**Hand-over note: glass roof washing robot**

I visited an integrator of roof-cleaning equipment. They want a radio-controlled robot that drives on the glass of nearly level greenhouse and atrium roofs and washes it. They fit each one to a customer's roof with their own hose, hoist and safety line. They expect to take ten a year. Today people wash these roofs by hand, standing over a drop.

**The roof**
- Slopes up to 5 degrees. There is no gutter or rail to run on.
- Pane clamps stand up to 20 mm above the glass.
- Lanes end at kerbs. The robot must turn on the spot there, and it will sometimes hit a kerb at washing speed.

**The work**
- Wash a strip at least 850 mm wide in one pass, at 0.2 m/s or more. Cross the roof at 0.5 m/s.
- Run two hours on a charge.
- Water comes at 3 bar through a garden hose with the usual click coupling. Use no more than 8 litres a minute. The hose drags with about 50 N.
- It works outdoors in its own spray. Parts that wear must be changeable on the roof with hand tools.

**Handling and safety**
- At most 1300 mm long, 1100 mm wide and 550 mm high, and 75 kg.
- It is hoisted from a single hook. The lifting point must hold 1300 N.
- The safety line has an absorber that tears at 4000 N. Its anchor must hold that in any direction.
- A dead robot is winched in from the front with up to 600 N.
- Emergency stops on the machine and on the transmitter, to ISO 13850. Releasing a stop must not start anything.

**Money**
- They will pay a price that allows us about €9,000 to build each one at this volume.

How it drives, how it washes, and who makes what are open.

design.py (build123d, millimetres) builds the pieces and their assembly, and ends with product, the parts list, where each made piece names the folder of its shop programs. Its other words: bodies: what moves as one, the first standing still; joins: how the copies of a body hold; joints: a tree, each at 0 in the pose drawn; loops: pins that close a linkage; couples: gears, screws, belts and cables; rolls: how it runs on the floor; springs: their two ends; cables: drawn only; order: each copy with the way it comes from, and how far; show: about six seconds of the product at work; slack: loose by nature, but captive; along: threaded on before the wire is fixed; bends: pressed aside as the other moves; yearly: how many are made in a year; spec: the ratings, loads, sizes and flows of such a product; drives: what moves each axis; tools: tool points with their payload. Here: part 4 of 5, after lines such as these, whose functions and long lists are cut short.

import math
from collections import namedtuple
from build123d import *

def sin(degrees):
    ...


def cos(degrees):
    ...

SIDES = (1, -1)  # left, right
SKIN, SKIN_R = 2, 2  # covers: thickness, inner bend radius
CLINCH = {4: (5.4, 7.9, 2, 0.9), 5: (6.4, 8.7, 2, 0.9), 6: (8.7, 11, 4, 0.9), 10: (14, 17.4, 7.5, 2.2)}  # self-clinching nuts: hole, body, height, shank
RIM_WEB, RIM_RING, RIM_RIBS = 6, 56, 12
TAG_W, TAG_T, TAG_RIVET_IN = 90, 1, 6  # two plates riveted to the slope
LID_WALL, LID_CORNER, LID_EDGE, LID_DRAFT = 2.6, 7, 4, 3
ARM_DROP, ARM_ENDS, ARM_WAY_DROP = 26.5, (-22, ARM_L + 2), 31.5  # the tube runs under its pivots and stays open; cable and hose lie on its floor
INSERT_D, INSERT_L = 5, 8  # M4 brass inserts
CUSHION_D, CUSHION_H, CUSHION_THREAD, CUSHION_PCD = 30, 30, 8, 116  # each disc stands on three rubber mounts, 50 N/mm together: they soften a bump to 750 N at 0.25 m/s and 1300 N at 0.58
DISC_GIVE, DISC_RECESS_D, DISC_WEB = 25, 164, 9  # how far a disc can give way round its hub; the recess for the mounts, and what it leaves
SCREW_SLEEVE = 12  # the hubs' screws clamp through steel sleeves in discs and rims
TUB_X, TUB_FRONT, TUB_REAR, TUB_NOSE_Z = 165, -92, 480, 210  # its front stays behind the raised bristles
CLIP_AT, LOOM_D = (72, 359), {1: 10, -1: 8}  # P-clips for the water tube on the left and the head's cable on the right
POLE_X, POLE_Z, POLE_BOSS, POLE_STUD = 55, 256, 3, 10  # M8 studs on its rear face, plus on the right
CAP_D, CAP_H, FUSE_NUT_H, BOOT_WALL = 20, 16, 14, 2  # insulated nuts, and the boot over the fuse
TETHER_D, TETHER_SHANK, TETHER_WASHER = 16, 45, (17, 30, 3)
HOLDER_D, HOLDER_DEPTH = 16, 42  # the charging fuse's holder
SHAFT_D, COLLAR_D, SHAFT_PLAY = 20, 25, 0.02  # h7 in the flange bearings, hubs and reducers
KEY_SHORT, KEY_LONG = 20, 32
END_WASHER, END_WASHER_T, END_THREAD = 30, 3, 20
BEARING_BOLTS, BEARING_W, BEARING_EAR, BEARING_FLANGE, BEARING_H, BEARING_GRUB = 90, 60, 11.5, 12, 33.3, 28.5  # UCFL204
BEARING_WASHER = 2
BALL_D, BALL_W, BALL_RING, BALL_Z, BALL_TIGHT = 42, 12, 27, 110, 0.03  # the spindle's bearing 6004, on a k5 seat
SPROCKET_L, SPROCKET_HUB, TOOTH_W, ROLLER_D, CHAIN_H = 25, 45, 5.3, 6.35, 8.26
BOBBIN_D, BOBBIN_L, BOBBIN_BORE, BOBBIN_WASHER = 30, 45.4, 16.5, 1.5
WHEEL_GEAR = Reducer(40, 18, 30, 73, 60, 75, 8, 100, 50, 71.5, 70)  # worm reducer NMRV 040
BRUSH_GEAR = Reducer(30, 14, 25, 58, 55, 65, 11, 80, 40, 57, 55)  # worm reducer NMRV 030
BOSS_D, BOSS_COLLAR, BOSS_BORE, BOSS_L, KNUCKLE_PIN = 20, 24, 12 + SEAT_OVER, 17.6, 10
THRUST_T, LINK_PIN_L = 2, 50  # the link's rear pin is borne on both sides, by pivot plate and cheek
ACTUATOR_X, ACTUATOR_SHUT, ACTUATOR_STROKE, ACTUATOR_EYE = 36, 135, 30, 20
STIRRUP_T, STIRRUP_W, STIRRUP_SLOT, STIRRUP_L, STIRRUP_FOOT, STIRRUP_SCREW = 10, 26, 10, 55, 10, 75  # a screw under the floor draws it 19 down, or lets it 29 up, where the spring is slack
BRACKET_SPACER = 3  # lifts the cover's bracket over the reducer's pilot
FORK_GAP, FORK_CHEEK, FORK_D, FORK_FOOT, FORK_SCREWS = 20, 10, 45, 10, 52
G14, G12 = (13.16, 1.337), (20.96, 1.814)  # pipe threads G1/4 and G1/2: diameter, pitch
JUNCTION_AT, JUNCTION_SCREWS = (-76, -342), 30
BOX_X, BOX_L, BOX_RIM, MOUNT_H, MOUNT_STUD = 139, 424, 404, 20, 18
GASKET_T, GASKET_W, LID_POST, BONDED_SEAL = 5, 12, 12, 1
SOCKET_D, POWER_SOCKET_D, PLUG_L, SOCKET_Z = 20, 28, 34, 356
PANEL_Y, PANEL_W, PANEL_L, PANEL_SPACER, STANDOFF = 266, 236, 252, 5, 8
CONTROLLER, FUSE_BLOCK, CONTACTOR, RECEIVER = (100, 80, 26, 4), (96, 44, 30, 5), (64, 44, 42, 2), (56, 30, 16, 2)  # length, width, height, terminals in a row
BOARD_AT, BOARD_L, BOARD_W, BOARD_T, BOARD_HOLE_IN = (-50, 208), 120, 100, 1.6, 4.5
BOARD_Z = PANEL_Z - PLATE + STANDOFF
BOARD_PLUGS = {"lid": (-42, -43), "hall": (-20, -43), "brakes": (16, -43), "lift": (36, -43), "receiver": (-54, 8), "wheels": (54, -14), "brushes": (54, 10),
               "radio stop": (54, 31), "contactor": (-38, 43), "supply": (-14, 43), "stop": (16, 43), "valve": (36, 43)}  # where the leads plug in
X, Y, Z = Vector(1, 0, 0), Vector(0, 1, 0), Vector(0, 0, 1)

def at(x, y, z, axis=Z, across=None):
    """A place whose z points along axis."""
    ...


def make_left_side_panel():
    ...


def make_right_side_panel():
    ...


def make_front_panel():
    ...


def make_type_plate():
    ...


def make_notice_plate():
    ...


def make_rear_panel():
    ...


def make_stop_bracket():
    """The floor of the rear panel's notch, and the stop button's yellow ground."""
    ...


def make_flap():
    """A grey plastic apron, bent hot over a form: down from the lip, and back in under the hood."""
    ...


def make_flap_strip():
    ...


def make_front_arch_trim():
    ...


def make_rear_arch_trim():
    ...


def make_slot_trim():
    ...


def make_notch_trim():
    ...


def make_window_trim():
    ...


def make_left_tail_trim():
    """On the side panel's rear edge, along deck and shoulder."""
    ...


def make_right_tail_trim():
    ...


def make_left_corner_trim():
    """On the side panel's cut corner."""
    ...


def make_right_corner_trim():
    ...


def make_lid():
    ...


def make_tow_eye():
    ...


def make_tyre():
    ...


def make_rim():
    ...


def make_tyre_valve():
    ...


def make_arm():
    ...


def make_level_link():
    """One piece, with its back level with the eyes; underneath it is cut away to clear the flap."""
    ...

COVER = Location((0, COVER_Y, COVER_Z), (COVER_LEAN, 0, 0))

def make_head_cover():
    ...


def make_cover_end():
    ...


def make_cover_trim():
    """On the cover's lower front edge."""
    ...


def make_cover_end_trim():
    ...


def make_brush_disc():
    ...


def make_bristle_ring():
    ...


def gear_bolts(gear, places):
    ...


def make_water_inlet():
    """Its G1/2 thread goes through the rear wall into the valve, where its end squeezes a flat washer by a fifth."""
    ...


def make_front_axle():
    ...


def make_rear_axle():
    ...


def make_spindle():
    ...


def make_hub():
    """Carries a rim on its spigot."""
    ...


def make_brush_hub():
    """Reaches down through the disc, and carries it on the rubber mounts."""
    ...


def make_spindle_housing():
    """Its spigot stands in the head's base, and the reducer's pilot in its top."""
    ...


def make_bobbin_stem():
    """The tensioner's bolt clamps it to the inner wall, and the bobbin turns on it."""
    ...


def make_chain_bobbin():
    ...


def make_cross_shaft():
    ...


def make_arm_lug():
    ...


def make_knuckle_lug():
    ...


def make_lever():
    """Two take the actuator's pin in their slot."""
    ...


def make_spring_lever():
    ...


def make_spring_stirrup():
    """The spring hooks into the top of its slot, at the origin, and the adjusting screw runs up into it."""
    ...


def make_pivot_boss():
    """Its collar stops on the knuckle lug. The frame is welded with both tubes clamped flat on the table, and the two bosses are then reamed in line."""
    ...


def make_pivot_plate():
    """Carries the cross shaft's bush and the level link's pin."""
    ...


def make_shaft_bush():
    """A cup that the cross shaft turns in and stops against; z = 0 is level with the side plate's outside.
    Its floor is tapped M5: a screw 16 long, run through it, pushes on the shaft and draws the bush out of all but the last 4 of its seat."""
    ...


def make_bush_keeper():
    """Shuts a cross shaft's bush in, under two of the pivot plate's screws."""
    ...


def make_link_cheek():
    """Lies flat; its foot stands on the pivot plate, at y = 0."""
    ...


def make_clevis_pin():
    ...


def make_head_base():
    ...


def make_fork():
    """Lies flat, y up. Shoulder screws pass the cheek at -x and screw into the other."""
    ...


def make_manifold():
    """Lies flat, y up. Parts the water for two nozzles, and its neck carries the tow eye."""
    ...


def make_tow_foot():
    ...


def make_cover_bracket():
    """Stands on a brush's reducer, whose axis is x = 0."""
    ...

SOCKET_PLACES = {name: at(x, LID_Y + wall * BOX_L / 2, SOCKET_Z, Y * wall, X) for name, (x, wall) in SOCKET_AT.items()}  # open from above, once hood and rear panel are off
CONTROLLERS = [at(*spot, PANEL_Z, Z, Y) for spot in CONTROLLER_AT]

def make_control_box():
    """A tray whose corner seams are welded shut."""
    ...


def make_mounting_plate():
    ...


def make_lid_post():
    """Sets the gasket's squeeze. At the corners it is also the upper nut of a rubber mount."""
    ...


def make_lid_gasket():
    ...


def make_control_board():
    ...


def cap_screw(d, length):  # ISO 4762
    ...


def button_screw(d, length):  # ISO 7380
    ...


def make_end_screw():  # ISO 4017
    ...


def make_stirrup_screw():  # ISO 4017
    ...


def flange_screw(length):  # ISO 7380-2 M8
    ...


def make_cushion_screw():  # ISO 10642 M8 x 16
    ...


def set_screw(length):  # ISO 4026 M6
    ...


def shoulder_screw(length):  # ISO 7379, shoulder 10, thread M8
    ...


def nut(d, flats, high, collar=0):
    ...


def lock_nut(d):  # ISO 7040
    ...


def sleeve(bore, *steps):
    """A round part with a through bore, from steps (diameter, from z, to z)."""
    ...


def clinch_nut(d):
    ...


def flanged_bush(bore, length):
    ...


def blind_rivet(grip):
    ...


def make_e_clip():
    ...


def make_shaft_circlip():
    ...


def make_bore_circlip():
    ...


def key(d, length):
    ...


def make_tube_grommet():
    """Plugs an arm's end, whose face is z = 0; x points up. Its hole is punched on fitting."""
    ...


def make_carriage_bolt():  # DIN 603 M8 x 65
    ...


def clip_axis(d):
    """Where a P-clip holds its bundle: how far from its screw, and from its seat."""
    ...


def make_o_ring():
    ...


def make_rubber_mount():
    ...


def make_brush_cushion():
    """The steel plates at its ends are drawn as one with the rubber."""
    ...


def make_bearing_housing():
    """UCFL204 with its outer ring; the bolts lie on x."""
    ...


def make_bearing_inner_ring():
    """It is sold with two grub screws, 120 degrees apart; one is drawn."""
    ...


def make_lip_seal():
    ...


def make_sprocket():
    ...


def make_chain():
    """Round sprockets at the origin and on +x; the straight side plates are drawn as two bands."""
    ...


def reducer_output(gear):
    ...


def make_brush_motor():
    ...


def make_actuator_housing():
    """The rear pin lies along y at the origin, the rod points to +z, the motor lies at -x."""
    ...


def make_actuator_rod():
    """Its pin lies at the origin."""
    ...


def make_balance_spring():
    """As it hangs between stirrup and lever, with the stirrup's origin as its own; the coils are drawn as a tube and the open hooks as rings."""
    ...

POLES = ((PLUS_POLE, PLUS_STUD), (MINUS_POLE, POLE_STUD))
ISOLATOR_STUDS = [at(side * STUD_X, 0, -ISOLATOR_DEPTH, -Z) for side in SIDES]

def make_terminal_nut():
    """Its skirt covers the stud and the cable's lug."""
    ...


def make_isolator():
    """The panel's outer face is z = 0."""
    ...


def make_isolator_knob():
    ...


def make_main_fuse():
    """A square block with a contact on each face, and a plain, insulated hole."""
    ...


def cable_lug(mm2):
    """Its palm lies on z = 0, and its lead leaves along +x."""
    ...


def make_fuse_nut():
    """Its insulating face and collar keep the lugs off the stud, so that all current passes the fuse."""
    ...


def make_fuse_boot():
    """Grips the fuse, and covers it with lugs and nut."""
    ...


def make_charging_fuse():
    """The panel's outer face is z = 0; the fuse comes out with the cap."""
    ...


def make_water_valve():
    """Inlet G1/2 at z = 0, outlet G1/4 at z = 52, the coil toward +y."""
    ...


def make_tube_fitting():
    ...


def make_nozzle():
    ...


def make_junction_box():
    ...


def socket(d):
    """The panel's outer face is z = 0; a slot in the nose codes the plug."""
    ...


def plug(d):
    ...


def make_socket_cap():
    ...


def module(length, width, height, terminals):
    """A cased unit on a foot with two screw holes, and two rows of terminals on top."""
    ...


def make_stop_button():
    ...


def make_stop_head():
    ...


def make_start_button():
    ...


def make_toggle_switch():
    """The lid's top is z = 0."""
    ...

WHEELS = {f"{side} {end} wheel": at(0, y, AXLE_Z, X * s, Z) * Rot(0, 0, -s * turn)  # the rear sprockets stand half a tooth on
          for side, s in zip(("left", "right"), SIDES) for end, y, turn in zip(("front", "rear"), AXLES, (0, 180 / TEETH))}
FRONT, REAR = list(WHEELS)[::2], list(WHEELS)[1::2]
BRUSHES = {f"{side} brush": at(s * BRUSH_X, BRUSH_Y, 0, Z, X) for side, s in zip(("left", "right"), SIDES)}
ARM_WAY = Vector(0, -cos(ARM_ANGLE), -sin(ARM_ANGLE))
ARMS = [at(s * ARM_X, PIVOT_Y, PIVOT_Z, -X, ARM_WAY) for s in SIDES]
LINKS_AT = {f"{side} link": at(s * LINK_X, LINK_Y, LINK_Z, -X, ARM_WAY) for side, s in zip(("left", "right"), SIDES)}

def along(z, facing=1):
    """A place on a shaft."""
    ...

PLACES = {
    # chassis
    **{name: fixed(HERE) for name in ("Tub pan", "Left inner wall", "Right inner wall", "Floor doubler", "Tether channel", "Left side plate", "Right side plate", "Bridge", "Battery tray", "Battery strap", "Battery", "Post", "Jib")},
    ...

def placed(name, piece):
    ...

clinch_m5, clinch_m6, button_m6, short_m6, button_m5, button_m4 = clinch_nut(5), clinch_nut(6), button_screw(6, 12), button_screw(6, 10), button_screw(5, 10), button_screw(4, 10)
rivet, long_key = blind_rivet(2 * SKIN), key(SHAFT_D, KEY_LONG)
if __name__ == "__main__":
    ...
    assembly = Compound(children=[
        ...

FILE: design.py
        *placed("Brush reducer output", reducer_output(BRUSH_GEAR)),  # Brush reducer output
        *placed("Brush motor", make_brush_motor()),  # Brush motor
        *placed("Spindle housing", make_spindle_housing()),  # Spindle housing
        *placed("Housing screw", cap_screw(6, 55)),  # Housing screw
        *placed("Spindle bearing", sleeve(BALL_RING, (BALL_D, 0, BALL_W))),  # Spindle bearing
        *placed("Spindle bearing ring", sleeve(SHAFT_D, (BALL_RING, 0, BALL_W))),  # Spindle bearing ring
        *placed("Bore circlip", make_bore_circlip()),  # Bore circlip
        *placed("Shaft circlip", make_shaft_circlip()),  # Shaft circlip
        *placed("Front axle", make_front_axle()),  # Front axle
        *placed("Rear axle", make_rear_axle()),  # Rear axle
        *placed("Spindle", make_spindle()),  # Spindle
        *placed("Bearing housing", make_bearing_housing()),  # Bearing housing
        *placed("Bearing inner ring", make_bearing_inner_ring()),  # Bearing inner ring
        *placed("Bearing grub screw", set_screw(5)),  # Bearing grub screw
        *placed("Bearing washer", sleeve(10.5, (20, 0, BEARING_WASHER))),  # Bearing washer
        *placed("Bearing screw", cap_screw(10, 25)),  # Bearing screw
        *placed("Bearing bolt", cap_screw(10, 30)),  # Bearing bolt
        *placed("Bearing nut", lock_nut(10)),  # Bearing nut
        *placed("Lip seal", make_lip_seal()),  # Lip seal
        *placed("Reducer key", long_key),  # Reducer key
        *placed("Spindle key", key(BRUSH_GEAR.bore, KEY_LONG)),  # Spindle key
        *placed("Sprocket key", key(SHAFT_D, KEY_SHORT)),  # Sprocket key
        *placed("Hub key", long_key),  # Hub key
        *placed("Sprocket", make_sprocket()),  # Sprocket
        *placed("Sprocket set screw", set_screw(10)),  # Sprocket set screw
        *placed("Chain", make_chain()),  # Chain
        *placed("Bobbin stem", make_bobbin_stem()),  # Bobbin stem
        *placed("Chain bobbin", make_chain_bobbin()),  # Chain bobbin
        *placed("Bobbin bolt", make_carriage_bolt()),  # Bobbin bolt
        *placed("Bobbin washer", sleeve(8.4, (END_WASHER, 0, BOBBIN_WASHER))),  # Bobbin washer
        *placed("Bobbin nut", lock_nut(8)),  # Bobbin nut
        *placed("Hub", make_hub()),  # Hub
        *placed("Brush hub", make_brush_hub()),  # Brush hub
        *placed("Brush cushion", make_brush_cushion()),  # Brush cushion
        *placed("Cushion screw", make_cushion_screw()),  # Cushion screw
        *placed("End washer", sleeve(8.4, (END_WASHER, 0, END_WASHER_T))),  # End washer

        *placed("End screw", make_end_screw()),  # End screw
        *placed("Rim", make_rim()),  # Rim
        *placed("Tyre", make_tyre()),  # Tyre
        *placed("Tyre valve", make_tyre_valve()),  # Tyre valve
        *placed("Rim sleeve", sleeve(8.4, (SCREW_SLEEVE, 0, RIM_WEB))),  # Rim sleeve
        *placed("Rim screw", flange_screw(16)),  # Rim screw
        *placed("Brush disc", make_brush_disc()),  # Brush disc
        *placed("Bristle ring", make_bristle_ring()),  # Bristle ring
        *placed("Disc sleeve", sleeve(8.4, (SCREW_SLEEVE, -DISC_WEB, 0))),  # Disc sleeve
        *placed("Disc screw", flange_screw(16)),  # Disc screw
        *placed("Disc insert", sleeve(4, (INSERT_D, -INSERT_L, 0))),  # Disc insert
        *placed("Ring screw", button_screw(4, 16)),  # Ring screw
        *placed("Pivot plate", make_pivot_plate()),  # Pivot plate
        *placed("Pivot plate screw", button_screw(6, 16)),  # Pivot plate screw
        *placed("Shaft bush", make_shaft_bush()),  # Shaft bush
        *placed("Bush keeper", make_bush_keeper()),  # Bush keeper
        *placed("Cross shaft", make_cross_shaft()),  # Cross shaft
        *placed("Lever", make_lever()),  # Lever
        *placed("Spring lever", make_spring_lever()),  # Spring lever
        *placed("Arm", make_arm()),  # Arm
        *placed("Arm lug", make_arm_lug()),  # Arm lug
        *placed("Knuckle lug", make_knuckle_lug()),  # Knuckle lug
        *placed("Tube grommet", make_tube_grommet()),  # Tube grommet
        *placed("Level link", make_level_link()),  # Level link
        *placed("Pivot boss", make_pivot_boss()),  # Pivot boss
        *placed("Pivot bush", flanged_bush(KNUCKLE_PIN, 7)),  # Pivot bush
        *placed("Thrust washer", sleeve(KNUCKLE_PIN + 0.2, (18, 0, THRUST_T))),  # Thrust washer
        *placed("Link cheek", make_link_cheek()),  # Link cheek
        *placed("Cheek screw", button_screw(6, 30)),  # Cheek screw
        *placed("Link screw", shoulder_screw(LINK_PIN_L)),  # Link screw
        *placed("Link washer", sleeve(8.4, (16, 0, 1.6))),  # Link washer
        *placed("Link nut", lock_nut(8)),  # Link nut
        *placed("Knuckle screw", shoulder_screw(FORK_GAP + FORK_CHEEK)),  # Knuckle screw
        *placed("Lift actuator", make_actuator_housing()),  # Lift actuator
        *placed("Lift actuator rod", make_actuator_rod()),  # Lift actuator rod
        *placed("Clevis pin", make_clevis_pin()),  # Clevis pin
        *placed("Pin clip", make_e_clip()),  # Pin clip
        *placed("Balance spring", make_balance_spring()),  # Balance spring
        *placed("Spring stirrup", make_spring_stirrup()),  # Spring stirrup
        *placed("Stirrup screw", make_stirrup_screw()),  # Stirrup screw
        *placed("Stirrup nut", lock_nut(6)),  # Stirrup nut
        *placed("Stirrup lock nut", nut(6, 10, 3)),  # Stirrup lock nut
        *placed("Head base", make_head_base()),  # Head base
        *placed("Fork", make_fork()),  # Fork
        *placed("Manifold", make_manifold()),  # Manifold
        *placed("Base screw", button_m6),  # Base screw
        *placed("Nozzle", make_nozzle()),  # Nozzle
        *placed("Tube fitting", make_tube_fitting()),  # Tube fitting
        *placed("Junction box", make_junction_box()),  # Junction box
        *placed("Junction screw", button_screw(4, 12)),  # Junction screw
        *placed("Cover bracket", make_cover_bracket()),  # Cover bracket
        *placed("Bracket nut", clinch_m6),  # Bracket nut
        *placed("Bracket spacer", sleeve(6.4, (10, 0, BRACKET_SPACER))),  # Bracket spacer
        *placed("Bracket screw", cap_screw(6, 12)),  # Bracket screw
        *placed("Head cover", make_head_cover()),  # Head cover
        *placed("Cover end", make_cover_end()),  # Cover end
        *placed("Cover trim", make_cover_trim()),  # Cover trim
        *placed("Cover end trim", make_cover_end_trim()),  # Cover end trim
        *placed("Window trim", make_window_trim()),  # Window trim
        *placed("Cover rivet", rivet),  # Cover rivet
        *placed("Cover screw", short_m6),  # Cover screw
        *placed("Tow foot", make_tow_foot()),  # Tow foot
        *placed("Tow eye", make_tow_eye()),  # Tow eye
        *placed("Tow screw", cap_screw(5, 16)),  # Tow screw
        *placed("Left side panel", make_left_side_panel()),  # Left side panel
        *placed("Right side panel", make_right_side_panel()),  # Right side panel
        *placed("Front panel", make_front_panel()),  # Front panel
        *placed("Rear panel", make_rear_panel()),  # Rear panel
        *placed("Flap", make_flap()),  # Flap
        *placed("Flap strip", make_flap_strip()),  # Flap strip
        *placed("Front arch trim", make_front_arch_trim()),  # Front arch trim
        *placed("Rear arch trim", make_rear_arch_trim()),  # Rear arch trim
        *placed("Slot trim", make_slot_trim()),  # Slot trim
        *placed("Notch trim", make_notch_trim()),  # Notch trim
        *placed("Left tail trim", make_left_tail_trim()),  # Left tail trim
        *placed("Right tail trim", make_right_tail_trim()),  # Right tail trim
        *placed("Left corner trim", make_left_corner_trim()),  # Left corner trim
        *placed("Right corner trim", make_right_corner_trim()),  # Right corner trim
        *placed("Hood rivet", rivet),  # Hood rivet
        *placed("Type plate", make_type_plate()),  # Type plate
        *placed("Notice plate", make_notice_plate()),  # Notice plate
        *placed("Plate rivet", blind_rivet(SKIN + TAG_T)),  # Plate rivet
        *placed("Deck screw", short_m6),  # Deck screw
        *placed("Rear screw", button_m5),  # Rear screw
        *placed("Flap screw", button_m5),  # Flap screw
        *placed("Flap nut", clinch_m5),  # Flap nut
        *placed("Water inlet", make_water_inlet()),  # Water inlet
        *placed("Inlet O-ring", make_o_ring()),  # Inlet O-ring
        *placed("Inlet washer", sleeve(10, (18.5, 0, 2.5))),  # Inlet washer
        *placed("Water valve", make_water_valve()),  # Water valve
        *placed("Isolator", make_isolator()),  # Isolator
        *placed("Isolator nut", nut(22, 28, 5)),  # Isolator nut
        *placed("Isolator knob", make_isolator_knob()),  # Isolator knob
        *placed("Knob screw", button_m4),  # Knob screw
        *placed("Main fuse", make_main_fuse()),  # Main fuse
        *placed("Power lug", cable_lug(10)),  # Power lug
        *placed("Charging lug", cable_lug(6)),  # Charging lug
        *placed("Fuse nut", make_fuse_nut()),  # Fuse nut
        *placed("Fuse boot", make_fuse_boot()),  # Fuse boot
        *placed("Terminal nut", make_terminal_nut()),  # Terminal nut
        *placed("Charging fuse", make_charging_fuse()),  # Charging fuse
        *placed("Charging fuse nut", nut(HOLDER_D, 20, 4)),  # Charging fuse nut
        *placed("Charging socket", socket(SOCKET_D)),  # Charging socket
        *placed("Charging socket nut", nut(SOCKET_D, 24, 4)),  # Charging socket nut
        *placed("Socket cap", make_socket_cap()),  # Socket cap
        *placed("Stop bracket", make_stop_bracket()),  # Stop bracket
        *placed("Stop bracket nut", clinch_m5),  # Stop bracket nut
        *placed("Stop button", make_stop_button()),  # Stop button
        *placed("Stop button head", make_stop_head()),  # Stop button head
        *placed("Stop button nut", nut(22, 28, 5)),  # Stop button nut
        *placed("Rubber mount", make_rubber_mount()),  # Rubber mount
        *placed("Mount nut", lock_nut(6)),  # Mount nut
        *placed("Control box", make_control_box()),  # Control box
        *placed("Mounting plate", make_mounting_plate()),  # Mounting plate
        *placed("Plate stud", sleeve(0, (4, 0, 16))),  # Plate stud
        *placed("Plate spacer", sleeve(4.3, (8, 0, PANEL_SPACER))),  # Plate spacer
        *placed("Plate nut", lock_nut(4)),  # Plate nut
        *placed("Board standoff", sleeve(3, (4.2, 0, STANDOFF))),  # Board standoff
        *placed("Board screw", cap_screw(3, 8)),  # Board screw
        *placed("Control board", make_control_board()),  # Control board
        *placed("Motor controller", module(*CONTROLLER)),  # Motor controller
        *placed("Fuse block", module(*FUSE_BLOCK)),  # Fuse block
        *placed("Contactor", module(*CONTACTOR)),  # Contactor
        *placed("Radio receiver", module(*RECEIVER)),  # Radio receiver
        *placed("Module screw", button_screw(4, 8)),  # Module screw
        *placed("Module nut", clinch_nut(4)),  # Module nut
        *placed("Socket", socket(SOCKET_D)),  # Socket
        *placed("Socket nut", nut(SOCKET_D, 24, 4)),  # Socket nut
        *placed("Plug", plug(SOCKET_D)),  # Plug
        *placed("Power socket", socket(POWER_SOCKET_D)),  # Power socket
        *placed("Power socket nut", nut(POWER_SOCKET_D, 34, 4)),  # Power socket nut
        *placed("Power plug", plug(POWER_SOCKET_D)),  # Power plug
        *placed("Lid", make_lid()),  # Lid
        *placed("Post seal", sleeve(6.7, (11, 0, BONDED_SEAL))),  # Post seal
        *placed("Lid post", make_lid_post()),  # Lid post
        *placed("Lid post screw", button_m6),  # Lid post screw
        *placed("Lid screw seal", sleeve(4.5, (7, 0, BONDED_SEAL))),  # Lid screw seal
        *placed("Lid screw", button_m4),  # Lid screw
        *placed("Lid gasket", make_lid_gasket()),  # Lid gasket
        *placed("Start button", make_start_button()),  # Start button
        *placed("Start button nut", nut(19, 22, 3)),  # Start button nut
        *placed("Lift switch", make_toggle_switch()),  # Lift switch
        *placed("Lift switch nut", nut(6, 8, 2)),  # Lift switch nut
    ])


# ================================================================ The product
BLUE, STAINLESS, ALUMINIUM, BLACK = "#1668b0 paint", "stainless steel", "aluminium", "black plastic"
SHEET, BAR, STEEL = "aluminium 5052-H32", "aluminium 6061-T6", "stainless steel 304"
COARSE = {4: 0.7, 5: 0.8, 6: 1, 8: 1.25, 10: 1.5, 16: 2}


def chosen(name, bodies=(), side=0):
    """The copies of a piece on some bodies, or on one side: (name, place)."""
    return [(f"{name}-{k}", p) for k, (body, p) in enumerate(PLACES[name], 1) if (not bodies or body in bodies) and (not side or p.position.X * side > 0)]


def copies(name, bodies=(), side=0):
    return [copy for copy, _ in chosen(name, bodies, side)]


def listed(vector):
    return [round(v, 4) + 0 for v in vector]


def thread(place, d, length, pitch=None, male=False):
    """A thread that runs down the z of a place."""
    return {"male": male, "d": d, "pitch": pitch or COARSE[d], "from": listed(place.position), "to": listed((place * along(-length)).position)}


def made(material, finish, *names, **more):
    return {name: {"folder": name.lower().replace(" ", "_"), "material": material, "finish": finish, **more} for name in names}


def standard(size, *names, finish=STAINLESS):
    return {name: {"bought": size, "finish": finish} for name in names}


def bought(name, sold_as, material, finish, grams, *threads, **more):
    return {name: {"bought": sold_as, "material": material, "finish": finish, "grams": grams, **({"threads": list(threads)} if threads else {}), **more}}


def panel_nut(name, d, pitch, high, grams):
    return bought(name, f"panel nut M{d} x {pitch}", "brass", "nickel", grams, thread(along(high), d, high, pitch))


WHEEL_DRIVE = "dc worm gear motor 24 V 150 W, size 040, 80:1, 37.5 rpm, hollow shaft 18, with 0.1 N m spring brake and Hall encoder, IP65"
BRUSH_DRIVE = "dc worm gear motor 24 V 100 W, size 030, 20:1, 150 rpm, hollow shaft 14, IP65"
ACTUATOR = f"electric linear actuator 24 V, 1500 N, 6 mm/s, stroke {ACTUATOR_STROKE}, holds 3000 N at rest, with end switches, a signal contact at the shut end and rod wiper, IP66"
BEARING, WHEEL = "sealed stainless two-bolt flange bearing SSUCFL204, bore 20", "pneumatic wheel 300 x 85, non-marking tyre with tube, 6 inch plastic rim for a flanged hub"
STOP = "emergency stop button 22 mm, twist to release, sealed front and back with its lead, IP67, 2 contacts normally closed, 24 V 6 A"
SWIVEL = "swivel eye bolt M16 with 45 mm shank, stainless, working load 1000 kg in any direction"
WHEEL_THREADS, BRUSH_THREADS = ([thread(p, 6, gear.thread) for p in gear_bolts(gear, [along(gear.width), along(0, -1)])] for gear in (WHEEL_GEAR, BRUSH_GEAR))
TRIMS = {"Front arch trim": 425, "Rear arch trim": 380, "Slot trim": 220, "Notch trim": 100, "Window trim": 160, "Cover trim": 552, "Cover end trim": 128,
         "Left tail trim": 140, "Right tail trim": 140, "Left corner trim": 50, "Right corner trim": 50}  # cut lengths

PIECES = {
    **made(SHEET, BLUE, "Left side panel", "Right side panel", "Front panel", "Rear panel", "Flap strip", "Head cover", "Cover end"),
    **made(SHEET, ALUMINIUM, "Tub pan", "Left inner wall", "Right inner wall", "Floor doubler", "Tether channel", "Anchor lug", "Left side plate", "Right side plate", "Bridge", "Battery tray", "Battery strap", "Head base", "Cover bracket", "Control box", "Mounting plate"),
    **made(STEEL, STAINLESS, "Post", "Jib", "Post foot", "Lifting eye", "Tow eye", "Tow foot", "Arm", "Arm lug", "Knuckle lug", "Lever", "Spring lever", "Spring stirrup", "Level link", "Cross shaft", "Pivot boss", "Front axle", "Rear axle", "Spindle", "Bobbin stem"),
    **made(BAR, ALUMINIUM, "Hub", "Spindle housing", "Pivot plate", "Link cheek", "Fork", "Manifold", "Lid post"),
    **made(SHEET, "white paint", "Type plate", "Notice plate"),
    **made("brass C360", "brass", "Water inlet", threads=[thread(along(-3), G12[0], 12, G12[1], True)]),
    **made("acetal (POM)", "white plastic", "Chain bobbin", "Shaft bush"), **made("PP", "#2a2626 plastic", "Brush disc"), **made("ASA", "white plastic", "Lid"),
    **made("ASA", "#8a8684 plastic", "Flap"), **made("foam", "black rubber", "Lid gasket"), **made("FR4", "green plastic", "Control board"),
    **made(BAR, ALUMINIUM, "Brush hub"), **made(SHEET, ALUMINIUM, "Tether pad", "Bush keeper"), **made(SHEET, "yellow paint", "Stop bracket"),
    **standard("CLINCH M6", "Pan nut", "Tray nut", "Bridge nut", "Deck nut", "Bracket nut"), **standard("CLINCH M5", "Rear nut", "Door nut", "Flap nut", "Stop bracket nut"),
    **standard("CLINCH M4", "Module nut"), **standard("STUD M4x16", "Plate stud"), **standard("STANDOFF M3x8", "Board standoff"),
    **standard("ISO7380 M6x12", "Side screw", "Base screw", "Lid post screw"),
    **standard("ISO7380 M6x10", "Strap screw", "Cover screw", "Deck screw"), **standard("ISO7380 M6x16", "Foot screw", "Pivot plate screw"), **standard("ISO7380 M6x30", "Cheek screw"),
    **standard("ISO7380 M5x12", "Clip screw"), **standard("ISO7380 M5x10", "Rear screw"), **standard("ISO7380 M5x10", "Flap screw", finish="blackened steel"),
    **standard("ISO7380 M4x12", "Junction screw"), **standard("ISO7380 M4x10", "Knob screw", "Lid screw"), **standard("ISO7380 M4x8", "Module screw"),
    **standard("ISO7380 M4x16", "Ring screw"), **standard("ISO10642 M8x16", "Cushion screw"), **standard("INSERT M4x8", "Disc insert", finish="brass"),
    **standard("ISO4762 M3x8", "Board screw"), **standard("ISO4762 M5x16", "Tow screw"), **standard("ISO4762 M6x10", "Reducer screw"), **standard("ISO4762 M6x12", "Bracket screw"), **standard("ISO4762 M6x25", "Post bolt"),
    **standard("ISO4762 M6x55", "Housing screw"), **standard("ISO4762 M10x25", "Bearing screw"), **standard("ISO4762 M10x30", "Bearing bolt"), **standard("ISO7089 M10", "Bearing washer"),
    **standard("ISO7089 M8", "Link washer"), **standard("BEARING 6004", "Spindle bearing", "Spindle bearing ring"),
    **standard("ISO4026 M6x5", "Bearing grub screw"), **standard("ISO4026 M6x10", "Sprocket set screw"), **standard("DIN6799 5", "Pin clip"), **standard("ORING 12x2.5", "Inlet O-ring", finish="black rubber"),
    **standard("ISO4035 M6", "Stirrup lock nut"), **standard("ISO10511 M4", "Plate nut"), **standard("ISO7040 M5", "Clip nut"),
    **standard("ISO7040 M6", "Mount nut", "Stirrup nut"), **standard("ISO7040 M8", "Bobbin nut", "Link nut", "Buffer nut"), **standard("ISO7040 M10", "Bearing nut"), **standard("ISO7040 M16", "Tether nut"), **standard("ISO7089 M16", "Tether washer"),
    **{name: entry for trim, length in TRIMS.items() for name, entry in bought(trim, f"edge trim U 5 x 5.5 for 2 mm sheet, {length} long", "rubber EPDM", "black rubber", round(length / 40, 1)).items()},
    **bought("Hood rivet", "blind rivet 3.2 x 8, dome, aluminium, grip 3.5 to 5", ALUMINIUM, BLUE, 0.4, set=True),
    **bought("Cover rivet", "blind rivet 3.2 x 8, dome, aluminium, grip 3.5 to 5", ALUMINIUM, BLUE, 0.4, set=True),
    **bought("Plate rivet", "blind rivet 3.2 x 6, dome, aluminium, grip 1.5 to 3.5", ALUMINIUM, ALUMINIUM, 0.3, set=True),
    **bought("Side plate nut", "self-clinching nut M10 for 3 mm sheet, stainless", STEEL, STAINLESS, 10, thread(along(CLINCH[10][2]), 10, sum(CLINCH[10][2:]))),
    **bought("Tether eye", SWIVEL, "stainless steel 316", STAINLESS, 230), **bought("Tether bolt", SWIVEL, "stainless steel 316", STAINLESS, 145, thread(Pos(), TETHER_D, TETHER_SHANK, male=True)),
    **bought("Wheel reducer", WHEEL_DRIVE, ALUMINIUM, ALUMINIUM, 1750, *WHEEL_THREADS), **bought("Wheel reducer output", WHEEL_DRIVE, "steel C45", "bright steel", 550),
    **bought("Wheel motor", WHEEL_DRIVE, "steel", "black paint", 1500), **bought("Wheel brake", WHEEL_DRIVE, "steel", "dark grey paint", 250),
    **bought("Brush reducer", BRUSH_DRIVE, ALUMINIUM, ALUMINIUM, 950, *BRUSH_THREADS), **bought("Brush reducer output", BRUSH_DRIVE, "steel C45", "bright steel", 270),
    **bought("Brush motor", BRUSH_DRIVE, "steel", "black paint", 1250),
    **bought("Bracket spacer", "aluminium spacer 6.4 x 10 x 3", ALUMINIUM, ALUMINIUM, 0.4),
    **bought("Shaft circlip", "shaft circlip DIN 471 20 x 1.2, groove 19 x 1.3", "spring steel", "blackened steel", 1.3, flexible=True),
    **bought("Bore circlip", "bore circlip DIN 472 42 x 1.75, groove 44.5 x 1.85", "spring steel", "blackened steel", 5.4, flexible=True),
    **bought("Bearing housing", BEARING, "stainless steel 304", STAINLESS, 380),
    **bought("Bearing inner ring", BEARING, "stainless bearing steel 440C, hardened", "bright steel", 70, thread(at(14.1, 0, BEARING_GRUB, X), 6, 4.1)),
    **bought("Lip seal", "radial shaft seal 25 x 35 x 7, NBR", "rubber NBR", "black rubber", 6),
    **bought("Reducer key", "parallel key DIN6885 A 6 x 6 x 32, stainless", "stainless steel 316", STAINLESS, 8.7),
    **bought("Hub key", "parallel key DIN6885 A 6 x 6 x 32, stainless", "stainless steel 316", STAINLESS, 8.7),
    **bought("Spindle key", "parallel key DIN6885 A 5 x 5 x 32, stainless", "stainless steel 316", STAINLESS, 6.2),
    **bought("Sprocket key", "parallel key DIN6885 A 6 x 6 x 20, stainless", "stainless steel 316", STAINLESS, 5.3),
    **bought("Sprocket", "sprocket 06B-1, 19 teeth, hardened, bore 20 with keyway", "steel C45", "zinc steel", 280, thread(at(SPROCKET_HUB / 2, 0, SPROCKET_L / 2, X), 6, 9.7)),
    **bought("Chain", "roller chain 06B-1, simplex, 98 pitches, nickel plated", "steel", "nickel", 380),
    **bought("End washer", "heavy washer 8.4 x 30 x 3, A2", STEEL, STAINLESS, 15.4), **bought("Bobbin washer", "repair washer 8.4 x 30 x 1.5, A2", STEEL, STAINLESS, 7.7),
    **bought("End screw", "hexagon screw ISO 4017 M8 x 16, A2, with locking patch", STEEL, STAINLESS, 12, thread(Pos(), 8, 16, male=True)),
    **bought("Bobbin bolt", "carriage bolt M8 x 65, DIN 603, A2", STEEL, STAINLESS, 30, thread(along(-43), 8, 22, male=True)),
    **bought("Hatch plug", "blanking grommet for a 60 mm hole in 3 mm sheet", "rubber EPDM", "black rubber", 12),
    **bought("Lead grommet", "quick-fit cable grommet with a conical lip, for a 12 mm hole in 3 mm sheet, bore 7", "rubber EPDM", "black rubber", 0.9),
    **bought("Tube clip", "rubber-lined stainless P-clip for 10 mm, one M5 screw", "steel and rubber", "black rubber", 6.5),
    **bought("Cable clip", "rubber-lined stainless P-clip for 8 mm, one M5 screw", "steel and rubber", "black rubber", 5.8),
    **bought("Rim", WHEEL, "PP", "#f7b500 plastic", 430), **bought("Tyre", WHEEL, "rubber", "#4d4744 rubber", 1000), **bought("Tyre valve", WHEEL, "rubber", "black rubber", 6),
    **bought("Bristle ring", "flared disc brush ring 510 mm, soft polyamide 6.12 bristles 1 mm in a PP stock", "soft polyamide bristles", "#19b9dc plastic", 700),
    **bought("Rim screw", "flanged button head screw ISO 7380-2 M8 x 16, A2, with locking patch", STEEL, STAINLESS, 12, thread(Pos(), 8, 16, male=True)),
    **bought("Disc screw", "flanged button head screw ISO 7380-2 M8 x 16, A2, blackened, with locking patch", STEEL, "blackened steel", 12, thread(Pos(), 8, 16, male=True)),
    **bought("Brush cushion", "rubber buffer mount 30 x 30 M8, two tapped holes", "steel and rubber", "black rubber", 45, thread(along(0, -1), 8, CUSHION_THREAD), thread(along(CUSHION_H), 8, CUSHION_THREAD)),
    **bought("Disc sleeve", "spacer sleeve 8.4 x 12 x 9, A2", STEEL, STAINLESS, 4), **bought("Rim sleeve", "spacer sleeve 8.4 x 12 x 6, A2", STEEL, STAINLESS, 2.7),
    **bought("Tube grommet", "rubber end plug for 25 x 15 x 2 tube, pierced for a cable", "rubber EPDM", "grey rubber", 2),
    **bought("Pivot bush", "flanged plain bush 10 x 12 x 7, flange 18, plastic", "acetal (POM)", "#55524c plastic", 0.6),
    **bought("Thrust washer", "thrust washer 10 x 18 x 2, plastic", "acetal (POM)", "#55524c plastic", 0.5),
    **bought("Link screw", "shoulder screw 10 x 50, M8, ISO 7379, A2", STEEL, STAINLESS, 46, thread(along(-LINK_PIN_L), 8, 13, male=True)),
    **bought("Knuckle screw", "shoulder screw 10 x 30, M8, ISO 7379, A2, with locking patch", STEEL, STAINLESS, 33, thread(along(-FORK_GAP - FORK_CHEEK), 8, 13, male=True)),
    **bought("Lift actuator", ACTUATOR, "aluminium and zinc", ALUMINIUM, 660), **bought("Lift actuator rod", ACTUATOR, STEEL, STAINLESS, 190),
    **bought("Clevis pin", "grooved clevis pin 6 x 37, hardened, zinc flake coated", "steel 42CrMo4, hardened", "zinc steel", 9),
    **bought("Balance spring", "extension spring 4 x 28, 20 coils, free length 124, 8.1 N/mm, 95 N initial tension", "stainless spring steel 301", STAINLESS, 165),
    **bought("Stirrup screw", "hexagon screw DIN 933 M6 x 75, A2, threaded to the head", STEEL, STAINLESS, 17, thread(Pos(), 6, STIRRUP_SCREW, male=True)),
    **bought("Nozzle", "flat fan nozzle G1/4, 110 degrees, 3.2 l/min at 3 bar", STEEL, STAINLESS, 20, thread(Pos(), G14[0], 10, G14[1], True)),
    **bought("Tube fitting", "push-in fitting G1/4 for 10 mm tube", "brass", "nickel", 24, thread(Pos(), G14[0], 7, G14[1], True)),
    **bought("Water valve", "solenoid valve 24 V 5 W, normally closed, with strainer and potted coil, IP65, G1/2 to G1/4", "brass", "brass", 260, thread(along(0, -1), G12[0], 14, G12[1]), thread(along(52), G14[0], 9, G14[1])),
    **bought("Inlet washer", "flat hose washer G1/2, 10 x 18.5 x 2.5", "rubber EPDM", "black rubber", 0.6),
    **bought("Junction box", "junction box IP68 with three glands and 4 terminals 16 A", "PA6", "dark grey plastic", 50, *[thread(at(s * JUNCTION_SCREWS / 2, 0, 0, -Z), 4, 11) for s in SIDES]),
    **bought("Battery", "LiFePO4 battery 25.6 V 30 Ah, IP65, with 60 A protection board and thermistor, M8 studs, the plus one 28 long for a terminal fuse", "ABS", BLACK, 6500, *[thread(p * along(stud), 8, stud, male=True) for p, stud in POLES]),
    **bought("Battery buffer", "rubber stop buffer 30 x 40, type D, one stud M8 x 20", "rubber NR", "black rubber", 47, thread(along(0), 8, 20, male=True)),
    **bought("Terminal nut", "insulated terminal nut M8 with sealing skirt", "PA6", BLACK, 9, thread(along(0, -1), 8, POLE_STUD + 2)),
    **bought("Isolator", "battery isolator switch 100 A, IP66", "PA6", BLACK, 110, thread(along(14), 22, 14, 1, True), thread(along(21), 4, 9),
             *[thread(p * along(POLE_STUD), 8, POLE_STUD, male=True) for p in ISOLATOR_STUDS]), **panel_nut("Isolator nut", 22, 1, 5, 12),
    **bought("Isolator knob", "isolator knob for an 8 mm hexagon spindle", "PA6", "red plastic", 8),
    **bought("Main fuse", "sealed terminal fuse 50 A 58 V for an M8 battery stud, IP66", "PA6", "red plastic", 26),
    **bought("Power lug", "tubular cable lug 10 mm2, M10", "copper, tinned", "tin", 5), **bought("Charging lug", "tubular cable lug 6 mm2, M10", "copper, tinned", "tin", 4),
    **bought("Fuse nut", "insulating nut M8 for a terminal fuse, steel in a moulded cap", "steel and PA6", BLACK, 9, thread(along(0, -1), 8, FUSE_NUT_H - 2)),
    **bought("Fuse boot", "insulating boot for a terminal fuse", "rubber EPDM", "red rubber", 8),
    **bought("Charging fuse", "panel fuse holder M16 with fuse 6.3 x 32, 15 A, IP68", "PA6", BLACK, 16, thread(Pos(), HOLDER_D, 12, 1, True)), **panel_nut("Charging fuse nut", HOLDER_D, 1, 4, 4.5),
    **bought("Charging socket", "coded panel socket M20, 2 poles, 25 A, IP68", "PA6", BLACK, 14, thread(along(13), SOCKET_D, 10, 1, True), thread(Pos(), SOCKET_D, 12, 1, True)),
    **bought("Socket", "coded panel socket M20, 4 poles of 20 A and 4 of 5 A, IP68", "PA6", BLACK, 14, thread(along(13), SOCKET_D, 10, 1, True), thread(Pos(), SOCKET_D, 12, 1, True)),
    **bought("Power socket", "coded panel socket M28, 2 poles, 50 A, IP68", "PA6", BLACK, 30, thread(along(13), POWER_SOCKET_D, 10, 1, True), thread(Pos(), POWER_SOCKET_D, 12, 1, True)),
    **panel_nut("Charging socket nut", SOCKET_D, 1, 4, 6), **panel_nut("Socket nut", SOCKET_D, 1, 4, 6), **panel_nut("Power socket nut", POWER_SOCKET_D, 1, 4, 13),
    **bought("Socket cap", "screw cap M20 for a panel socket", "PA6", BLACK, 4, thread(along(13), SOCKET_D, 10, 1)),
    **bought("Plug", "coded cable plug M20, 4 poles of 20 A and 4 of 5 A, IP68", "PA6", BLACK, 24, thread(along(13), SOCKET_D, 10, 1)),
    **bought("Power plug", "coded cable plug M28, 2 poles, 50 A, IP68", "PA6", BLACK, 50, thread(along(13), POWER_SOCKET_D, 10, 1)),
    **bought("Stop button", STOP, "PA6", "yellow plastic", 42, thread(Pos(), 22, 13, 1.5, True)), **bought("Stop button head", STOP, "PA6", "red plastic", 18),
    **panel_nut("Stop button nut", 22, 1.5, 5, 12),
    **bought("Rubber mount", "rubber buffer mount 20 x 20 M6, two studs 18 mm", "steel and rubber", "black rubber", 23, thread(Pos(), 6, MOUNT_STUD, male=True), thread(along(MOUNT_H + MOUNT_STUD), 6, MOUNT_STUD, male=True)),
    **bought("Plate spacer", "aluminium round spacer M4 x 5, plain, outside 8", ALUMINIUM, ALUMINIUM, 0.5),
    **bought("Post seal", "bonded seal M6, 6.7 x 11 x 1, nitrile", STEEL, STAINLESS, 0.35), **bought("Lid screw seal", "bonded seal M4, 4.5 x 7 x 1, nitrile", STEEL, STAINLESS, 0.15),
    **bought("Motor controller", "two-channel dc motor controller 24 V, 2 x 25 A, with current limit", ALUMINIUM, "black anodised", 190),
    **bought("Fuse block", "blade fuse block with minus bar, 60 A: fuses 30 A and 20 A on one bar, 7.5 A on a way of its own", "PA6", BLACK, 100),
    **bought("Contactor", "dc contactor 24 V 80 A, coil 4 W", "PA6", "grey plastic", 170),
    **bought("Radio receiver", "radio control receiver 868 MHz, 5 V, with a potential-free stop relay 30 V 5 A, tilt sensor and inner aerial", "ABS", "grey plastic", 35),
    **bought("Start button", "sealed push button 19 mm, 24 V 2 A, IP67", "PA6", "#1c8fd6 plastic", 14, thread(Pos(), 19, 16, 1, True)), **panel_nut("Start button nut", 19, 1, 3, 3.4),
    **bought("Lift switch", "sealed toggle switch (on)-off-(on), 24 V 3 A, IP67", "brass", "nickel", 5, thread(along(8 - LID_WALL), 6, 8, 0.75, True)), **panel_nut("Lift switch nut", 6, 0.75, 2, 0.45),
}


def joined(how, names, to):
    """Each copy to one other, or to its own of a list."""
    return [[a, b, how] for a, b in zip(names, [to] * len(names) if isinstance(to, str) else to)]


def by_side(name, left, right):
    return [left if p.position.X > 0 else right for _, p in chosen(name)]


def shafts_of(name):
    return [next(copy for shaft in ("Front axle", "Rear axle", "Spindle") for copy in copies(shaft, [body])) for body, _ in PLACES[name]]


def twice(names):
    return [name for name in names for _ in SIDES]


JOINS = [
    *joined("weld", ["Left inner wall-1", "Right inner wall-1", "Floor doubler-1", "Tether channel-1"], "Tub pan-1"), *joined("weld", ["Left inner wall-1", "Right inner wall-1"], "Tether channel-1"),
    *joined("weld", copies("Anchor lug"), "Floor doubler-1"),
    *joined("weld", ["Post foot-1", "Jib-1"], "Post-1"), ["Lifting eye-1", "Jib-1", "weld"], ["Tow eye-1", "Tow foot-1", "weld"],
    *joined("weld", copies("Lever") + ["Spring lever-1"] + copies("Arm lug"), "Cross shaft-1"), *joined("weld", copies("Arm lug") + copies("Knuckle lug"), copies("Arm") * 2),
    *joined("weld", copies("Pivot boss"), copies("Knuckle lug")),
    *joined("press", copies("Pivot bush"), twice(copies("Pivot boss") + twice(copies("Level link")))), *joined("press", copies("Shaft bush"), copies("Pivot plate")),
    *joined("press", copies("Lip seal"), copies("Spindle housing")), *joined("press", copies("Spindle bearing ring"), copies("Spindle")),
    *joined("snap", copies("Bore circlip"), copies("Spindle housing")), *joined("snap", copies("Shaft circlip"), copies("Spindle")),
    *joined("snap", copies("Hatch plug"), ["Left side plate-1", "Right side plate-1"]), *joined("snap", copies("Lead grommet"), "Right inner wall-1"),
    *joined("press", copies("Tube grommet"), twice(copies("Arm"))), ["Fuse boot-1", "Main fuse-1", "press"],
    *joined("press", copies("Disc insert"), by_side("Disc insert", *copies("Brush disc"))),  # knurled, and melted in with a hot tip
    *joined("press", copies("Tyre valve"), copies("Rim")),
    *[join for name in ("Reducer key", "Spindle key", "Sprocket key", "Hub key") for join in joined("press", copies(name), shafts_of(name))],  # a P9 fit: tapped into their keyways, and then shut in by the hubs
    # self-clinching nuts, studs and standoffs: the sheet flows into their undercut
    *joined("press", copies("Pan nut") + copies("Door nut"), "Tub pan-1"), *joined("press", copies("Tray nut"), "Battery tray-1"), *joined("press", copies("Bridge nut"), "Bridge-1"),
    *[join for name in ("Deck nut", "Rear nut", "Side plate nut") for join in joined("press", copies(name), by_side(name, "Left side plate-1", "Right side plate-1"))],
    *joined("press", copies("Flap nut"), "Front panel-1"), *joined("press", copies("Stop bracket nut"), "Stop bracket-1"), *joined("press", copies("Bracket nut"), twice(copies("Cover bracket"))),
    *joined("press", copies("Plate stud"), "Control box-1"), *joined("press", copies("Board standoff") + copies("Module nut"), "Mounting plate-1"),
    ["Lid gasket-1", "Lid-1", "glue"],  # self-adhesive foam
    *[join for pair in (copies("Front arch trim"), copies("Rear arch trim"), ["Left tail trim-1", "Right tail trim-1"], ["Left corner trim-1", "Right corner trim-1"])
      for join in joined("glue", pair, ["Left side panel-1", "Right side panel-1"])],
    *joined("glue", copies("Slot trim") + ["Notch trim-1"], "Front panel-1"), *joined("glue", ["Cover trim-1", "Window trim-1"], "Head cover-1"), *joined("glue", copies("Cover end trim"), copies("Cover end")),
]


# ---- Order of assembly
# A screw with neither lock nut nor locking patch goes in with medium threadlocker, and the nozzles with thread sealant.
def first(*names):
    return {"put": list(names)}


def bring(names, way, travel):
    return {"put": [names] if isinstance(names, str) else names, "from": listed(way.normalized()), "travel": travel}


def lead_in(names, *moves):
    return {"put": [names] if isinstance(names, str) else names, "path": [listed(move) for move in moves]}


def drive_in(name, travel, bodies=(), side=0, only=slice(None), facing=1):
    """Copies that go in down their own z: a step for each direction."""
    steps = {}
    for copy, place in chosen(name, bodies, side)[only]:
        steps.setdefault(tuple(listed(place.z_axis.direction * facing)), []).append(copy)
    return [bring(names, Vector(way), travel) for way, names in steps.items()]


def group(name, *steps):
    return {"group": name, "steps": list(steps)}


def bearing_in(k, way):
    return bring([f"Bearing housing-{k}", f"Bearing inner ring-{k}"], way, 110)


def gearmotor(kind, k):
    return [f"{kind} {part}-{k}" for part in ("reducer", "reducer output", "motor", "brake")[:3 + (kind == "Wheel")]]


def axle(name, k, body, s, *more):
    """Its sprocket goes on at the bench, from the inner end up to the collar."""
    steps = [first(f"{name}-{k}"), *drive_in("Sprocket key", 8, [body]), *drive_in("Sprocket", 145, [body], facing=-1), *drive_in("Sprocket set screw", 12, [body]), *more]
    return [group(f"{name.lower()} {k}", *steps), bring(f"@{name.lower()} {k}", X * s, 170)]


def wheel_drive(k, s):
    front, rear = FRONT[k - 1], REAR[k - 1]
    return [*drive_in("Bobbin bolt", 70, side=s), *[step for name in ("Bobbin stem", "Chain bobbin", "Bobbin washer", "Bobbin nut") for step in drive_in(name, 110, side=s)],
            lead_in(gearmotor("Wheel", k), X * -s * 3, Z * 220), *drive_in("Reducer screw", 15, side=s),
            bearing_in(4 + k, X * s), *drive_in("Bearing washer", 20, side=s, only=slice(-2, None)), *drive_in("Bearing bolt", 35, side=s), *drive_in("Bearing nut", 18, side=s),
            *axle("Front axle", k, front, s), *axle("Rear axle", k, rear, s, *drive_in("Reducer key", 8, [rear])),
            {"put": [f"Chain-{k}"], "in_place": "wound"}]  # laid round open, and closed with its joining link


def side_plate(k, s, name):
    return [group(name.lower(), first(f"{name}-1"), *drive_in("Deck nut", 8, side=s), *drive_in("Rear nut", 8, side=s), *drive_in("Side plate nut", 10, side=s), *drive_in("Hatch plug", 10, side=s),
                  *drive_in("Clip screw", 15, side=s), *drive_in("Tube clip" if s > 0 else "Cable clip", 15), *drive_in("Clip nut", 15, side=s),
                  bring(f"Pivot plate-{k}", X * -s, 40), *drive_in("Shaft bush", 25, side=s), bring(f"Bush keeper-{k}", X * s, 10), *drive_in("Pivot plate screw", 20, side=s)),
            bring(f"@{name.lower()}", X * s, 130)]


def outer_bearings(k, s):
    """Each slides up to its axle's collar, and is screwed down where the axle holds it."""
    return [bearing_in(2 * k - 1, X * s), bearing_in(2 * k, X * s), *drive_in("Bearing washer", 20, side=s, only=slice(4)), *drive_in("Bearing screw", 30, side=s),
            *drive_in("Bearing grub screw", 8, only=slice(2 * k - 2, 2 * k)), *drive_in("Bearing grub screw", 75, only=slice(3 + k, 4 + k))]


def level_link(body, s):
    return [lead_in(copies("Link cheek", side=s), X * -s * 22, Y * -120), *drive_in("Cheek screw", 32, side=s),
            group(body, first(*copies("Level link", [body])), *drive_in("Pivot bush", 10, [body]), *drive_in("Thrust washer", 5, [body])), lead_in(f"@{body}", ARM_WAY * 30, X * -s * 32, Y * -150),
            *drive_in("Link screw", 66, side=s), *drive_in("Link washer", 15, side=s), *drive_in("Link nut", 15, side=s)]


def brush_drive(k, s):
    brush = [list(BRUSHES)[k - 1]]
    return [group(f"spindle {k}", first(f"Spindle housing-{k}"), *drive_in("Lip seal", 10, side=s), bring([f"Spindle bearing-{k}", f"Spindle bearing ring-{k}"], Z, 40), *drive_in("Bore circlip", 30, side=s),
                  bring(f"Spindle-{k}", -Z, 110), *drive_in("Shaft circlip", 85, brush), *drive_in("Spindle key", 8, brush)),
            bring(f"@spindle {k}", Z, 70), bring(gearmotor("Brush", k), Z, 70), *drive_in("Housing screw", 60, side=s), *drive_in("Hub key", 8, brush), *drive_in("Bracket spacer", 10, side=s),
            group(f"bracket {k}", first(f"Cover bracket-{k}"), *drive_in("Bracket nut", 6, side=s)), bring(f"@bracket {k}", Z, 20), *drive_in("Bracket screw", 15, side=s)]


def brush_on(k, s):
    """A worn brush comes off whole, by its one end screw."""
    brush = [list(BRUSHES)[k - 1]]
    return [group(f"hub {k}", first(f"Brush hub-{k}"), *drive_in("Brush cushion", 60, brush), *drive_in("Cushion screw", 20, brush)),
            group(f"brush {k}", first(f"Brush disc-{k}"), *drive_in("Disc insert", 20, brush), *drive_in("Disc sleeve", 20, brush), bring(f"Bristle ring-{k}", -Z, 15), *drive_in("Ring screw", 20, brush),
                  bring(f"@hub {k}", -Z, 95), *drive_in("Disc screw", 20, brush)),
            bring(f"@brush {k}", -Z, 80), *drive_in("End washer", 20, brush), *drive_in("End screw", 35, brush)]


def trimmed(*names):
    """Edge trim is cut from the roll and pushed on along its edge by hand, over a bead of glue."""
    return {"put": [copy for name in names for copy in copies(name)], "in_place": "opened"}


COVER_UP, ARM_UP = COVER.z_axis.direction, ARMS[0].y_axis.direction
ORDER = [
    first("Tub pan-1"), *drive_in("Pan nut", 120), *[lead_in(f"{side} inner wall-1", Z * 4, X * -s * 60, Z * 240) for side, s in zip(("Left", "Right"), SIDES)], *drive_in("Door nut", 8),
    bring("Floor doubler-1", Z, 230), bring(copies("Anchor lug"), Z, 230), lead_in("Tether channel-1", Y * -10, Z * 230),
    bring(["Tether eye-1", "Tether bolt-1"], Y, 50), *drive_in("Tether pad", 45), *drive_in("Tether washer", 35), *drive_in("Tether nut", 30),
    *drive_in("Stirrup screw", 78), *drive_in("Stirrup nut", 230), *drive_in("Stirrup lock nut", 230, facing=-1), bring("Spring stirrup-1", Z, 230),
    *drive_in("Rubber mount", 20, only=slice(1, 4, 2)), *drive_in("Mount nut", 16, only=slice(1, 4, 2)),
    *drive_in("Charging fuse", 45), *drive_in("Charging fuse nut", 42), *drive_in("Charging socket", 15), *drive_in("Charging socket nut", 12), *drive_in("Socket cap", 14),
    *drive_in("Lead grommet", 10), lead_in("Isolator-1", Y * -58, X * -80), *drive_in("Isolator nut", 25), *drive_in("Isolator knob", 10), *drive_in("Knob screw", 24), *drive_in("Terminal nut", 14, only=slice(2)),
    *drive_in("Water valve", 10), *drive_in("Inlet washer", 20), *drive_in("Water inlet", 20), *drive_in("Inlet O-ring", 8),
    *wheel_drive(1, 1), *wheel_drive(2, -1),
    group("tray", first("Battery tray-1"), *drive_in("Tray nut", 8), bring("Battery strap-1", Z, 40), *drive_in("Strap screw", 15)), lead_in("@tray", Z * 8, Y * -20, Z * 110),
    lead_in("Tube fitting-1", Y * -30, Z * 130),
    *side_plate(1, 1, "Left side plate"),

    group("arms", first("Cross shaft-1"), bring("Lever-1", X, 125), bring("Lever-2", -X, 195), bring("Spring lever-1", -X, 140), bring("Arm lug-1", X, 30), bring("Arm lug-2", -X, 30),
          bring(copies("Arm"), -ARM_UP, 20), bring(copies("Knuckle lug"), ARM_UP, 20), bring(copies("Pivot boss"), X, 20), *drive_in("Pivot bush", 10, ["arms"]), *drive_in("Tube grommet", 12)),
    lead_in("@arms", X * -16, Z * 200),
    lead_in(["Lift actuator-1", "Lift actuator rod-1"], Y * 90, Z * 250), *drive_in("Clevis pin", 45, ["chassis"]), bring("Pin clip-1", Z, 12),
    group("post", first("Post foot-1"), bring("Post-1", Z, 10), bring("Jib-1", Y, 20), bring("Lifting eye-1", Z, 10)), bring("@post", Z, 310), *drive_in("Foot screw", 18),
    group("bridge", first("Bridge-1"), *drive_in("Bridge nut", 8), *drive_in("Rubber mount", 20, only=slice(0, 4, 2)), *drive_in("Mount nut", 16, only=slice(0, 4, 2))),
    lead_in("@bridge", Y * 5, X * -340), *drive_in("Post bolt", 28),
    *side_plate(2, -1, "Right side plate"), *drive_in("Side screw", 15), *outer_bearings(1, 1), *outer_bearings(2, -1),
    *drive_in("Clevis pin", 45, ["arms"]), bring("Pin clip-2", Z, 12),
    bring("Balance spring-1", X, 30),  # hooked slack with the stirrup let up, and then drawn by its screw
    *[step for body, s in zip(LINKS_AT, SIDES) for step in level_link(body, s)],
    *drive_in("Hub key", 8, WHEELS), *drive_in("Hub", 50),
    *[bring([f"{part}-{k}" for part in ("Rim", "Tyre", "Tyre valve")], X * s, 90) for k, s in enumerate(twice(SIDES), 1)],
    *drive_in("Rim sleeve", 40), *drive_in("Rim screw", 50), *drive_in("End washer", 10, WHEELS), *drive_in("End screw", 20, WHEELS),
    group("head", first("Head base-1"), bring(copies("Fork") + ["Manifold-1", "Junction box-1"], Z, 30), *drive_in("Base screw", 15), *drive_in("Junction screw", 12),
          *drive_in("Nozzle", 12), *drive_in("Tube fitting", 10, ["head"]), *brush_drive(1, 1), *brush_drive(2, -1), *brush_on(1, 1), *brush_on(2, -1)),
    lead_in("@head", Z * -10, Y * -200), *drive_in("Knuckle screw", 46),
    group("mounting plate", first("Mounting plate-1"), *drive_in("Board standoff", 10, facing=-1), *drive_in("Module nut", 6), *drive_in("Control board", 10), *drive_in("Board screw", 10),
          bring(copies("Motor controller") + ["Fuse block-1", "Contactor-1", "Radio receiver-1"], Z, 45), *drive_in("Module screw", 45)),
    group("control box", first("Control box-1"), *drive_in("Plate stud", 18, facing=-1), *drive_in("Socket", 15), *drive_in("Power socket", 15), *drive_in("Socket nut", 15), *drive_in("Power socket nut", 15),
          *drive_in("Plate spacer", 16), bring("@mounting plate", Z, 75), *drive_in("Plate nut", 12),
          *drive_in("Lid post screw", 15), *drive_in("Post seal", 12, only=slice(4, 6)), *drive_in("Lid post", 80, only=slice(4, 6))),
    lead_in("@control box", Z * 25, Y * 62, Z * 100), *drive_in("Post seal", 20, only=slice(4)), *drive_in("Lid post", 80, only=slice(4)),
    group("lid", first("Lid-1"), bring("Lid gasket-1", -Z, 25), *drive_in("Start button", 32), *drive_in("Start button nut", 32), bring("Lift switch-1", -Z, 40), *drive_in("Lift switch nut", 16)),
    lead_in("@lid", Z * 19.5, Y * 70, Z * 40), *drive_in("Lid screw seal", 5), *drive_in("Lid screw", 12),
    *drive_in("Plug", 14), *drive_in("Power plug", 14),
    group("hood", first("Front panel-1"), *drive_in("Flap nut", 6),  # these nuts go in before the panel is coated
          bring("Left side panel-1", Y, 40), bring("Right side panel-1", Y, 40), *drive_in("Hood rivet", 10), *drive_in("Type plate", 10), *drive_in("Notice plate", 10), *drive_in("Plate rivet", 10),
          trimmed("Front arch trim", "Rear arch trim", "Slot trim", "Notch trim", "Left tail trim", "Right tail trim", "Left corner trim", "Right corner trim")),
    bring("@hood", Z, 400), *drive_in("Deck screw", 15),
    bring("Flap-1", X, 560), bring("Flap strip-1", X, 560), *drive_in("Flap screw", 15),
    bring("Battery-1", Y, 320), *[step for name in ("Main fuse", "Power lug", "Charging lug", "Fuse nut", "Fuse boot") for step in drive_in(name, 35)], *drive_in("Terminal nut", 14, only=slice(2, 3)),
    group("stop", first("Stop bracket-1"), *drive_in("Stop bracket nut", 6), bring(["Stop button-1", "Stop button head-1"], Z, 50), *drive_in("Stop button nut", 45)),
    group("rear panel", first("Rear panel-1"), *drive_in("Battery buffer", 22), *drive_in("Buffer nut", 20), bring("@stop", -Y, 90), *drive_in("Rear screw", 15, only=slice(-2, None))),
    bring("@rear panel", Y, 100), *drive_in("Rear screw", 15, only=slice(-2)),  # the battery's door: it comes off again by these six screws alone
    group("head cover", first("Head cover-1"), bring(copies("Cover end"), -COVER_UP, 150), *drive_in("Cover rivet", 10), trimmed("Cover trim", "Cover end trim", "Window trim")),
    bring("@head cover", COVER_UP, 170), *drive_in("Cover screw", 15),
    group("tow eye", first("Tow foot-1"), bring("Tow eye-1", -Y, 10)), bring("@tow eye", -Y, 40), *drive_in("Tow screw", 40),
]

# ---- Electrics
# 25.6 V, 50 A, 10 mm2 singles: battery - 50 A fuse on its plus stud - isolator - power plug - contactor - fuse block; minus: battery - power plug - the fuse block's minus bar.
# Drives: fuse block - wheel controller (30 A fuse, 2 x 15 A peak, 6 mm2 plus and minus) and brush controller (20 A fuse, 2 x 9 A peak, 4 mm2 plus and minus).
# Board, 3.5 A: the contactor's live stud - 6 mm2 - the fuse block's 7.5 A way - 1.5 mm2 plus and minus - the board's own 5 A fuse.
# 5 V, 0.15 A: the board's regulator, for its microcontroller, the receiver with its tilt sensor, and the Hall encoders.
# Wheel motors: wheel controller - 2.5 mm2 singles - wheel plugs - cables of 2 x 2.5 + 6 x 0.34 mm2, which also carry each brake (0.4 A, the board's brake output) and encoder (the board's Hall inputs).
# The controller ramps at 2 m/s2, and keeps to 0.25 m/s unless the actuator's signal contact is closed, which it is only with the head raised. The brakes only hold; with the worms they stop the robot at 12 N m a side, which leaves its rear wheels down.
# Brush motors: brush controller - 1.5 mm2 singles - head plug - 4 x 1.5 mm2 through the right arm - junction box - 2 x 1.5 mm2 each.
# Lift actuator, 1.5 A: the board's two reversing relays - lift plug - 4 x 0.5 mm2, of which two bring its signal contact to a board input. Valve, 0.2 A: the board's valve output - valve plug - 2 x 0.5 mm2.
# Stop button: stop plug - 4 x 0.5 mm2. One contact lies in the plus and one in the minus of a self-holding relay, which feeds contactor coil, brakes, lift relays and valve.
# Pressing it drops all drives and applies the brakes; releasing it starts nothing. Only the start button pulls the relay in again, and the microcontroller reads its state.
# Radio stop, 2.7 A: the receiver's own relay contact - 2 x 0.75 mm2 - lies between that relay and all that it feeds. The transmitter's stop key or a lost link opens it
# without the microcontroller, from wherever the operator stands, and only the transmitter's start key closes it.
# Watchdog: a monostable on the board switches the self-holding relay's minus, and drops it 0.2 s after the program's last pulse.
# Lift switch: the board's lid inputs. Charging, 10 A: socket - 2.5 mm2 - 15 A fuse in the rear wall - 6 mm2 - the main fuse; minus 2.5 mm2 to the battery.
def cable(d, finish, *corners):
    """A run through corners, bent round each at a good three diameters. A body's name among them holds for those that follow."""
    body, run = "chassis", []
    for corner in corners:
        body = corner if isinstance(corner, str) else body
        run += [] if isinstance(corner, str) else [(body, Vector(corner))]
    ways = [(b - a).normalized() for (_, a), (_, b) in zip(run, run[1:])]
    through = [[run[0][0], listed(run[0][1]), listed(ways[0])]]
    for (body, corner), old, new in zip(run[1:], ways, ways[1:]):
        back = max(3.15 * d * sin(old.get_angle(new) / 2) / cos(old.get_angle(new) / 2), d)
        through += [[body, listed(corner - old * back), listed(old)], [body, listed(corner + new * back), listed(new)]]
    return {"d": d, "finish": finish, "through": through + [[run[-1][0], listed(run[-1][1]), listed(ways[-1])]]}


def arch(d, finish, a, b, z, *via):
    """A lead in the control box, from one upright terminal over to another."""
    return cable(d, finish, a, *[(x, y, z) for x, y in ((a.X, a.Y), *via, (b.X, b.Y))], b)


def to_socket(d, finish, a, name, pin, z, reach, *via):
    """A lead in the control box, from an upright terminal over to a socket's pin (x, z), for which it comes down so far from the pin's end."""
    end, knee = (tail(name, -12 - out) + Vector(pin[0], 0, pin[1]) for out in (0, reach))
    return cable(d, finish, a, *[(x, y, z) for x, y in ((a.X, a.Y), *via, (knee.X, knee.Y))], knee, end)


def terminal(place, size, k, row):
    length, width, height, count = size
    return (place * Pos((k - (count - 1) / 2) * (length - 22) / count, row * (width - 16) / 2, height)).position


def pad(name, dx=0):
    return Vector(*BOARD_AT, BOARD_Z + BOARD_T) + Vector(BOARD_PLUGS[name]) + X * dx


def tail(name, out=PLUG_L):
    """A point on a socket's axis: the end of its plug, or so far out from the wall."""
    return (SOCKET_PLACES[name] * along(out)).position


def from_plug(d, name, dx=0):
    """A cable's way out of its plug, as far as its first bend."""
    return [tail(name, PLUG_L + out) + X * dx for out in (0, 3.2 * d)]


def down_arm(s):
    """From beside the control box through a clip, a bow of slack and an arm's tube."""
    arm, z = ARMS[SIDES.index(s)], LOOM_Z[s]
    return (LOOM_X[s], 50, z), (s * 151, 5, z + 14), "arms", *[(arm * Pos(x, -ARM_WAY_DROP, 0)).position for x in (ARM_ENDS[0] - 28, ARM_ENDS[1] + 5)], "head"


RED, DARK, GREY = "red rubber", "black rubber", "grey rubber"
WIRE = {10: 6, 6: 5, 4: 4.2, 2.5: 3.6, 1.5: 3}  # a single's diameter by its mm2
LOOM_X, LOOM_Z = {s: s * (TUB_X - clip_axis(d)[1]) for s, d in LOOM_D.items()}, {s: CLIP_AT[1] - clip_axis(d)[0] for s, d in LOOM_D.items()}
WHEEL_OUT, WHEEL_IN, BRUSH_OUT, BRUSH_IN = ([terminal(place, CONTROLLER, k, row) for k in range(4)] for place in CONTROLLERS for row in (-1, 1))
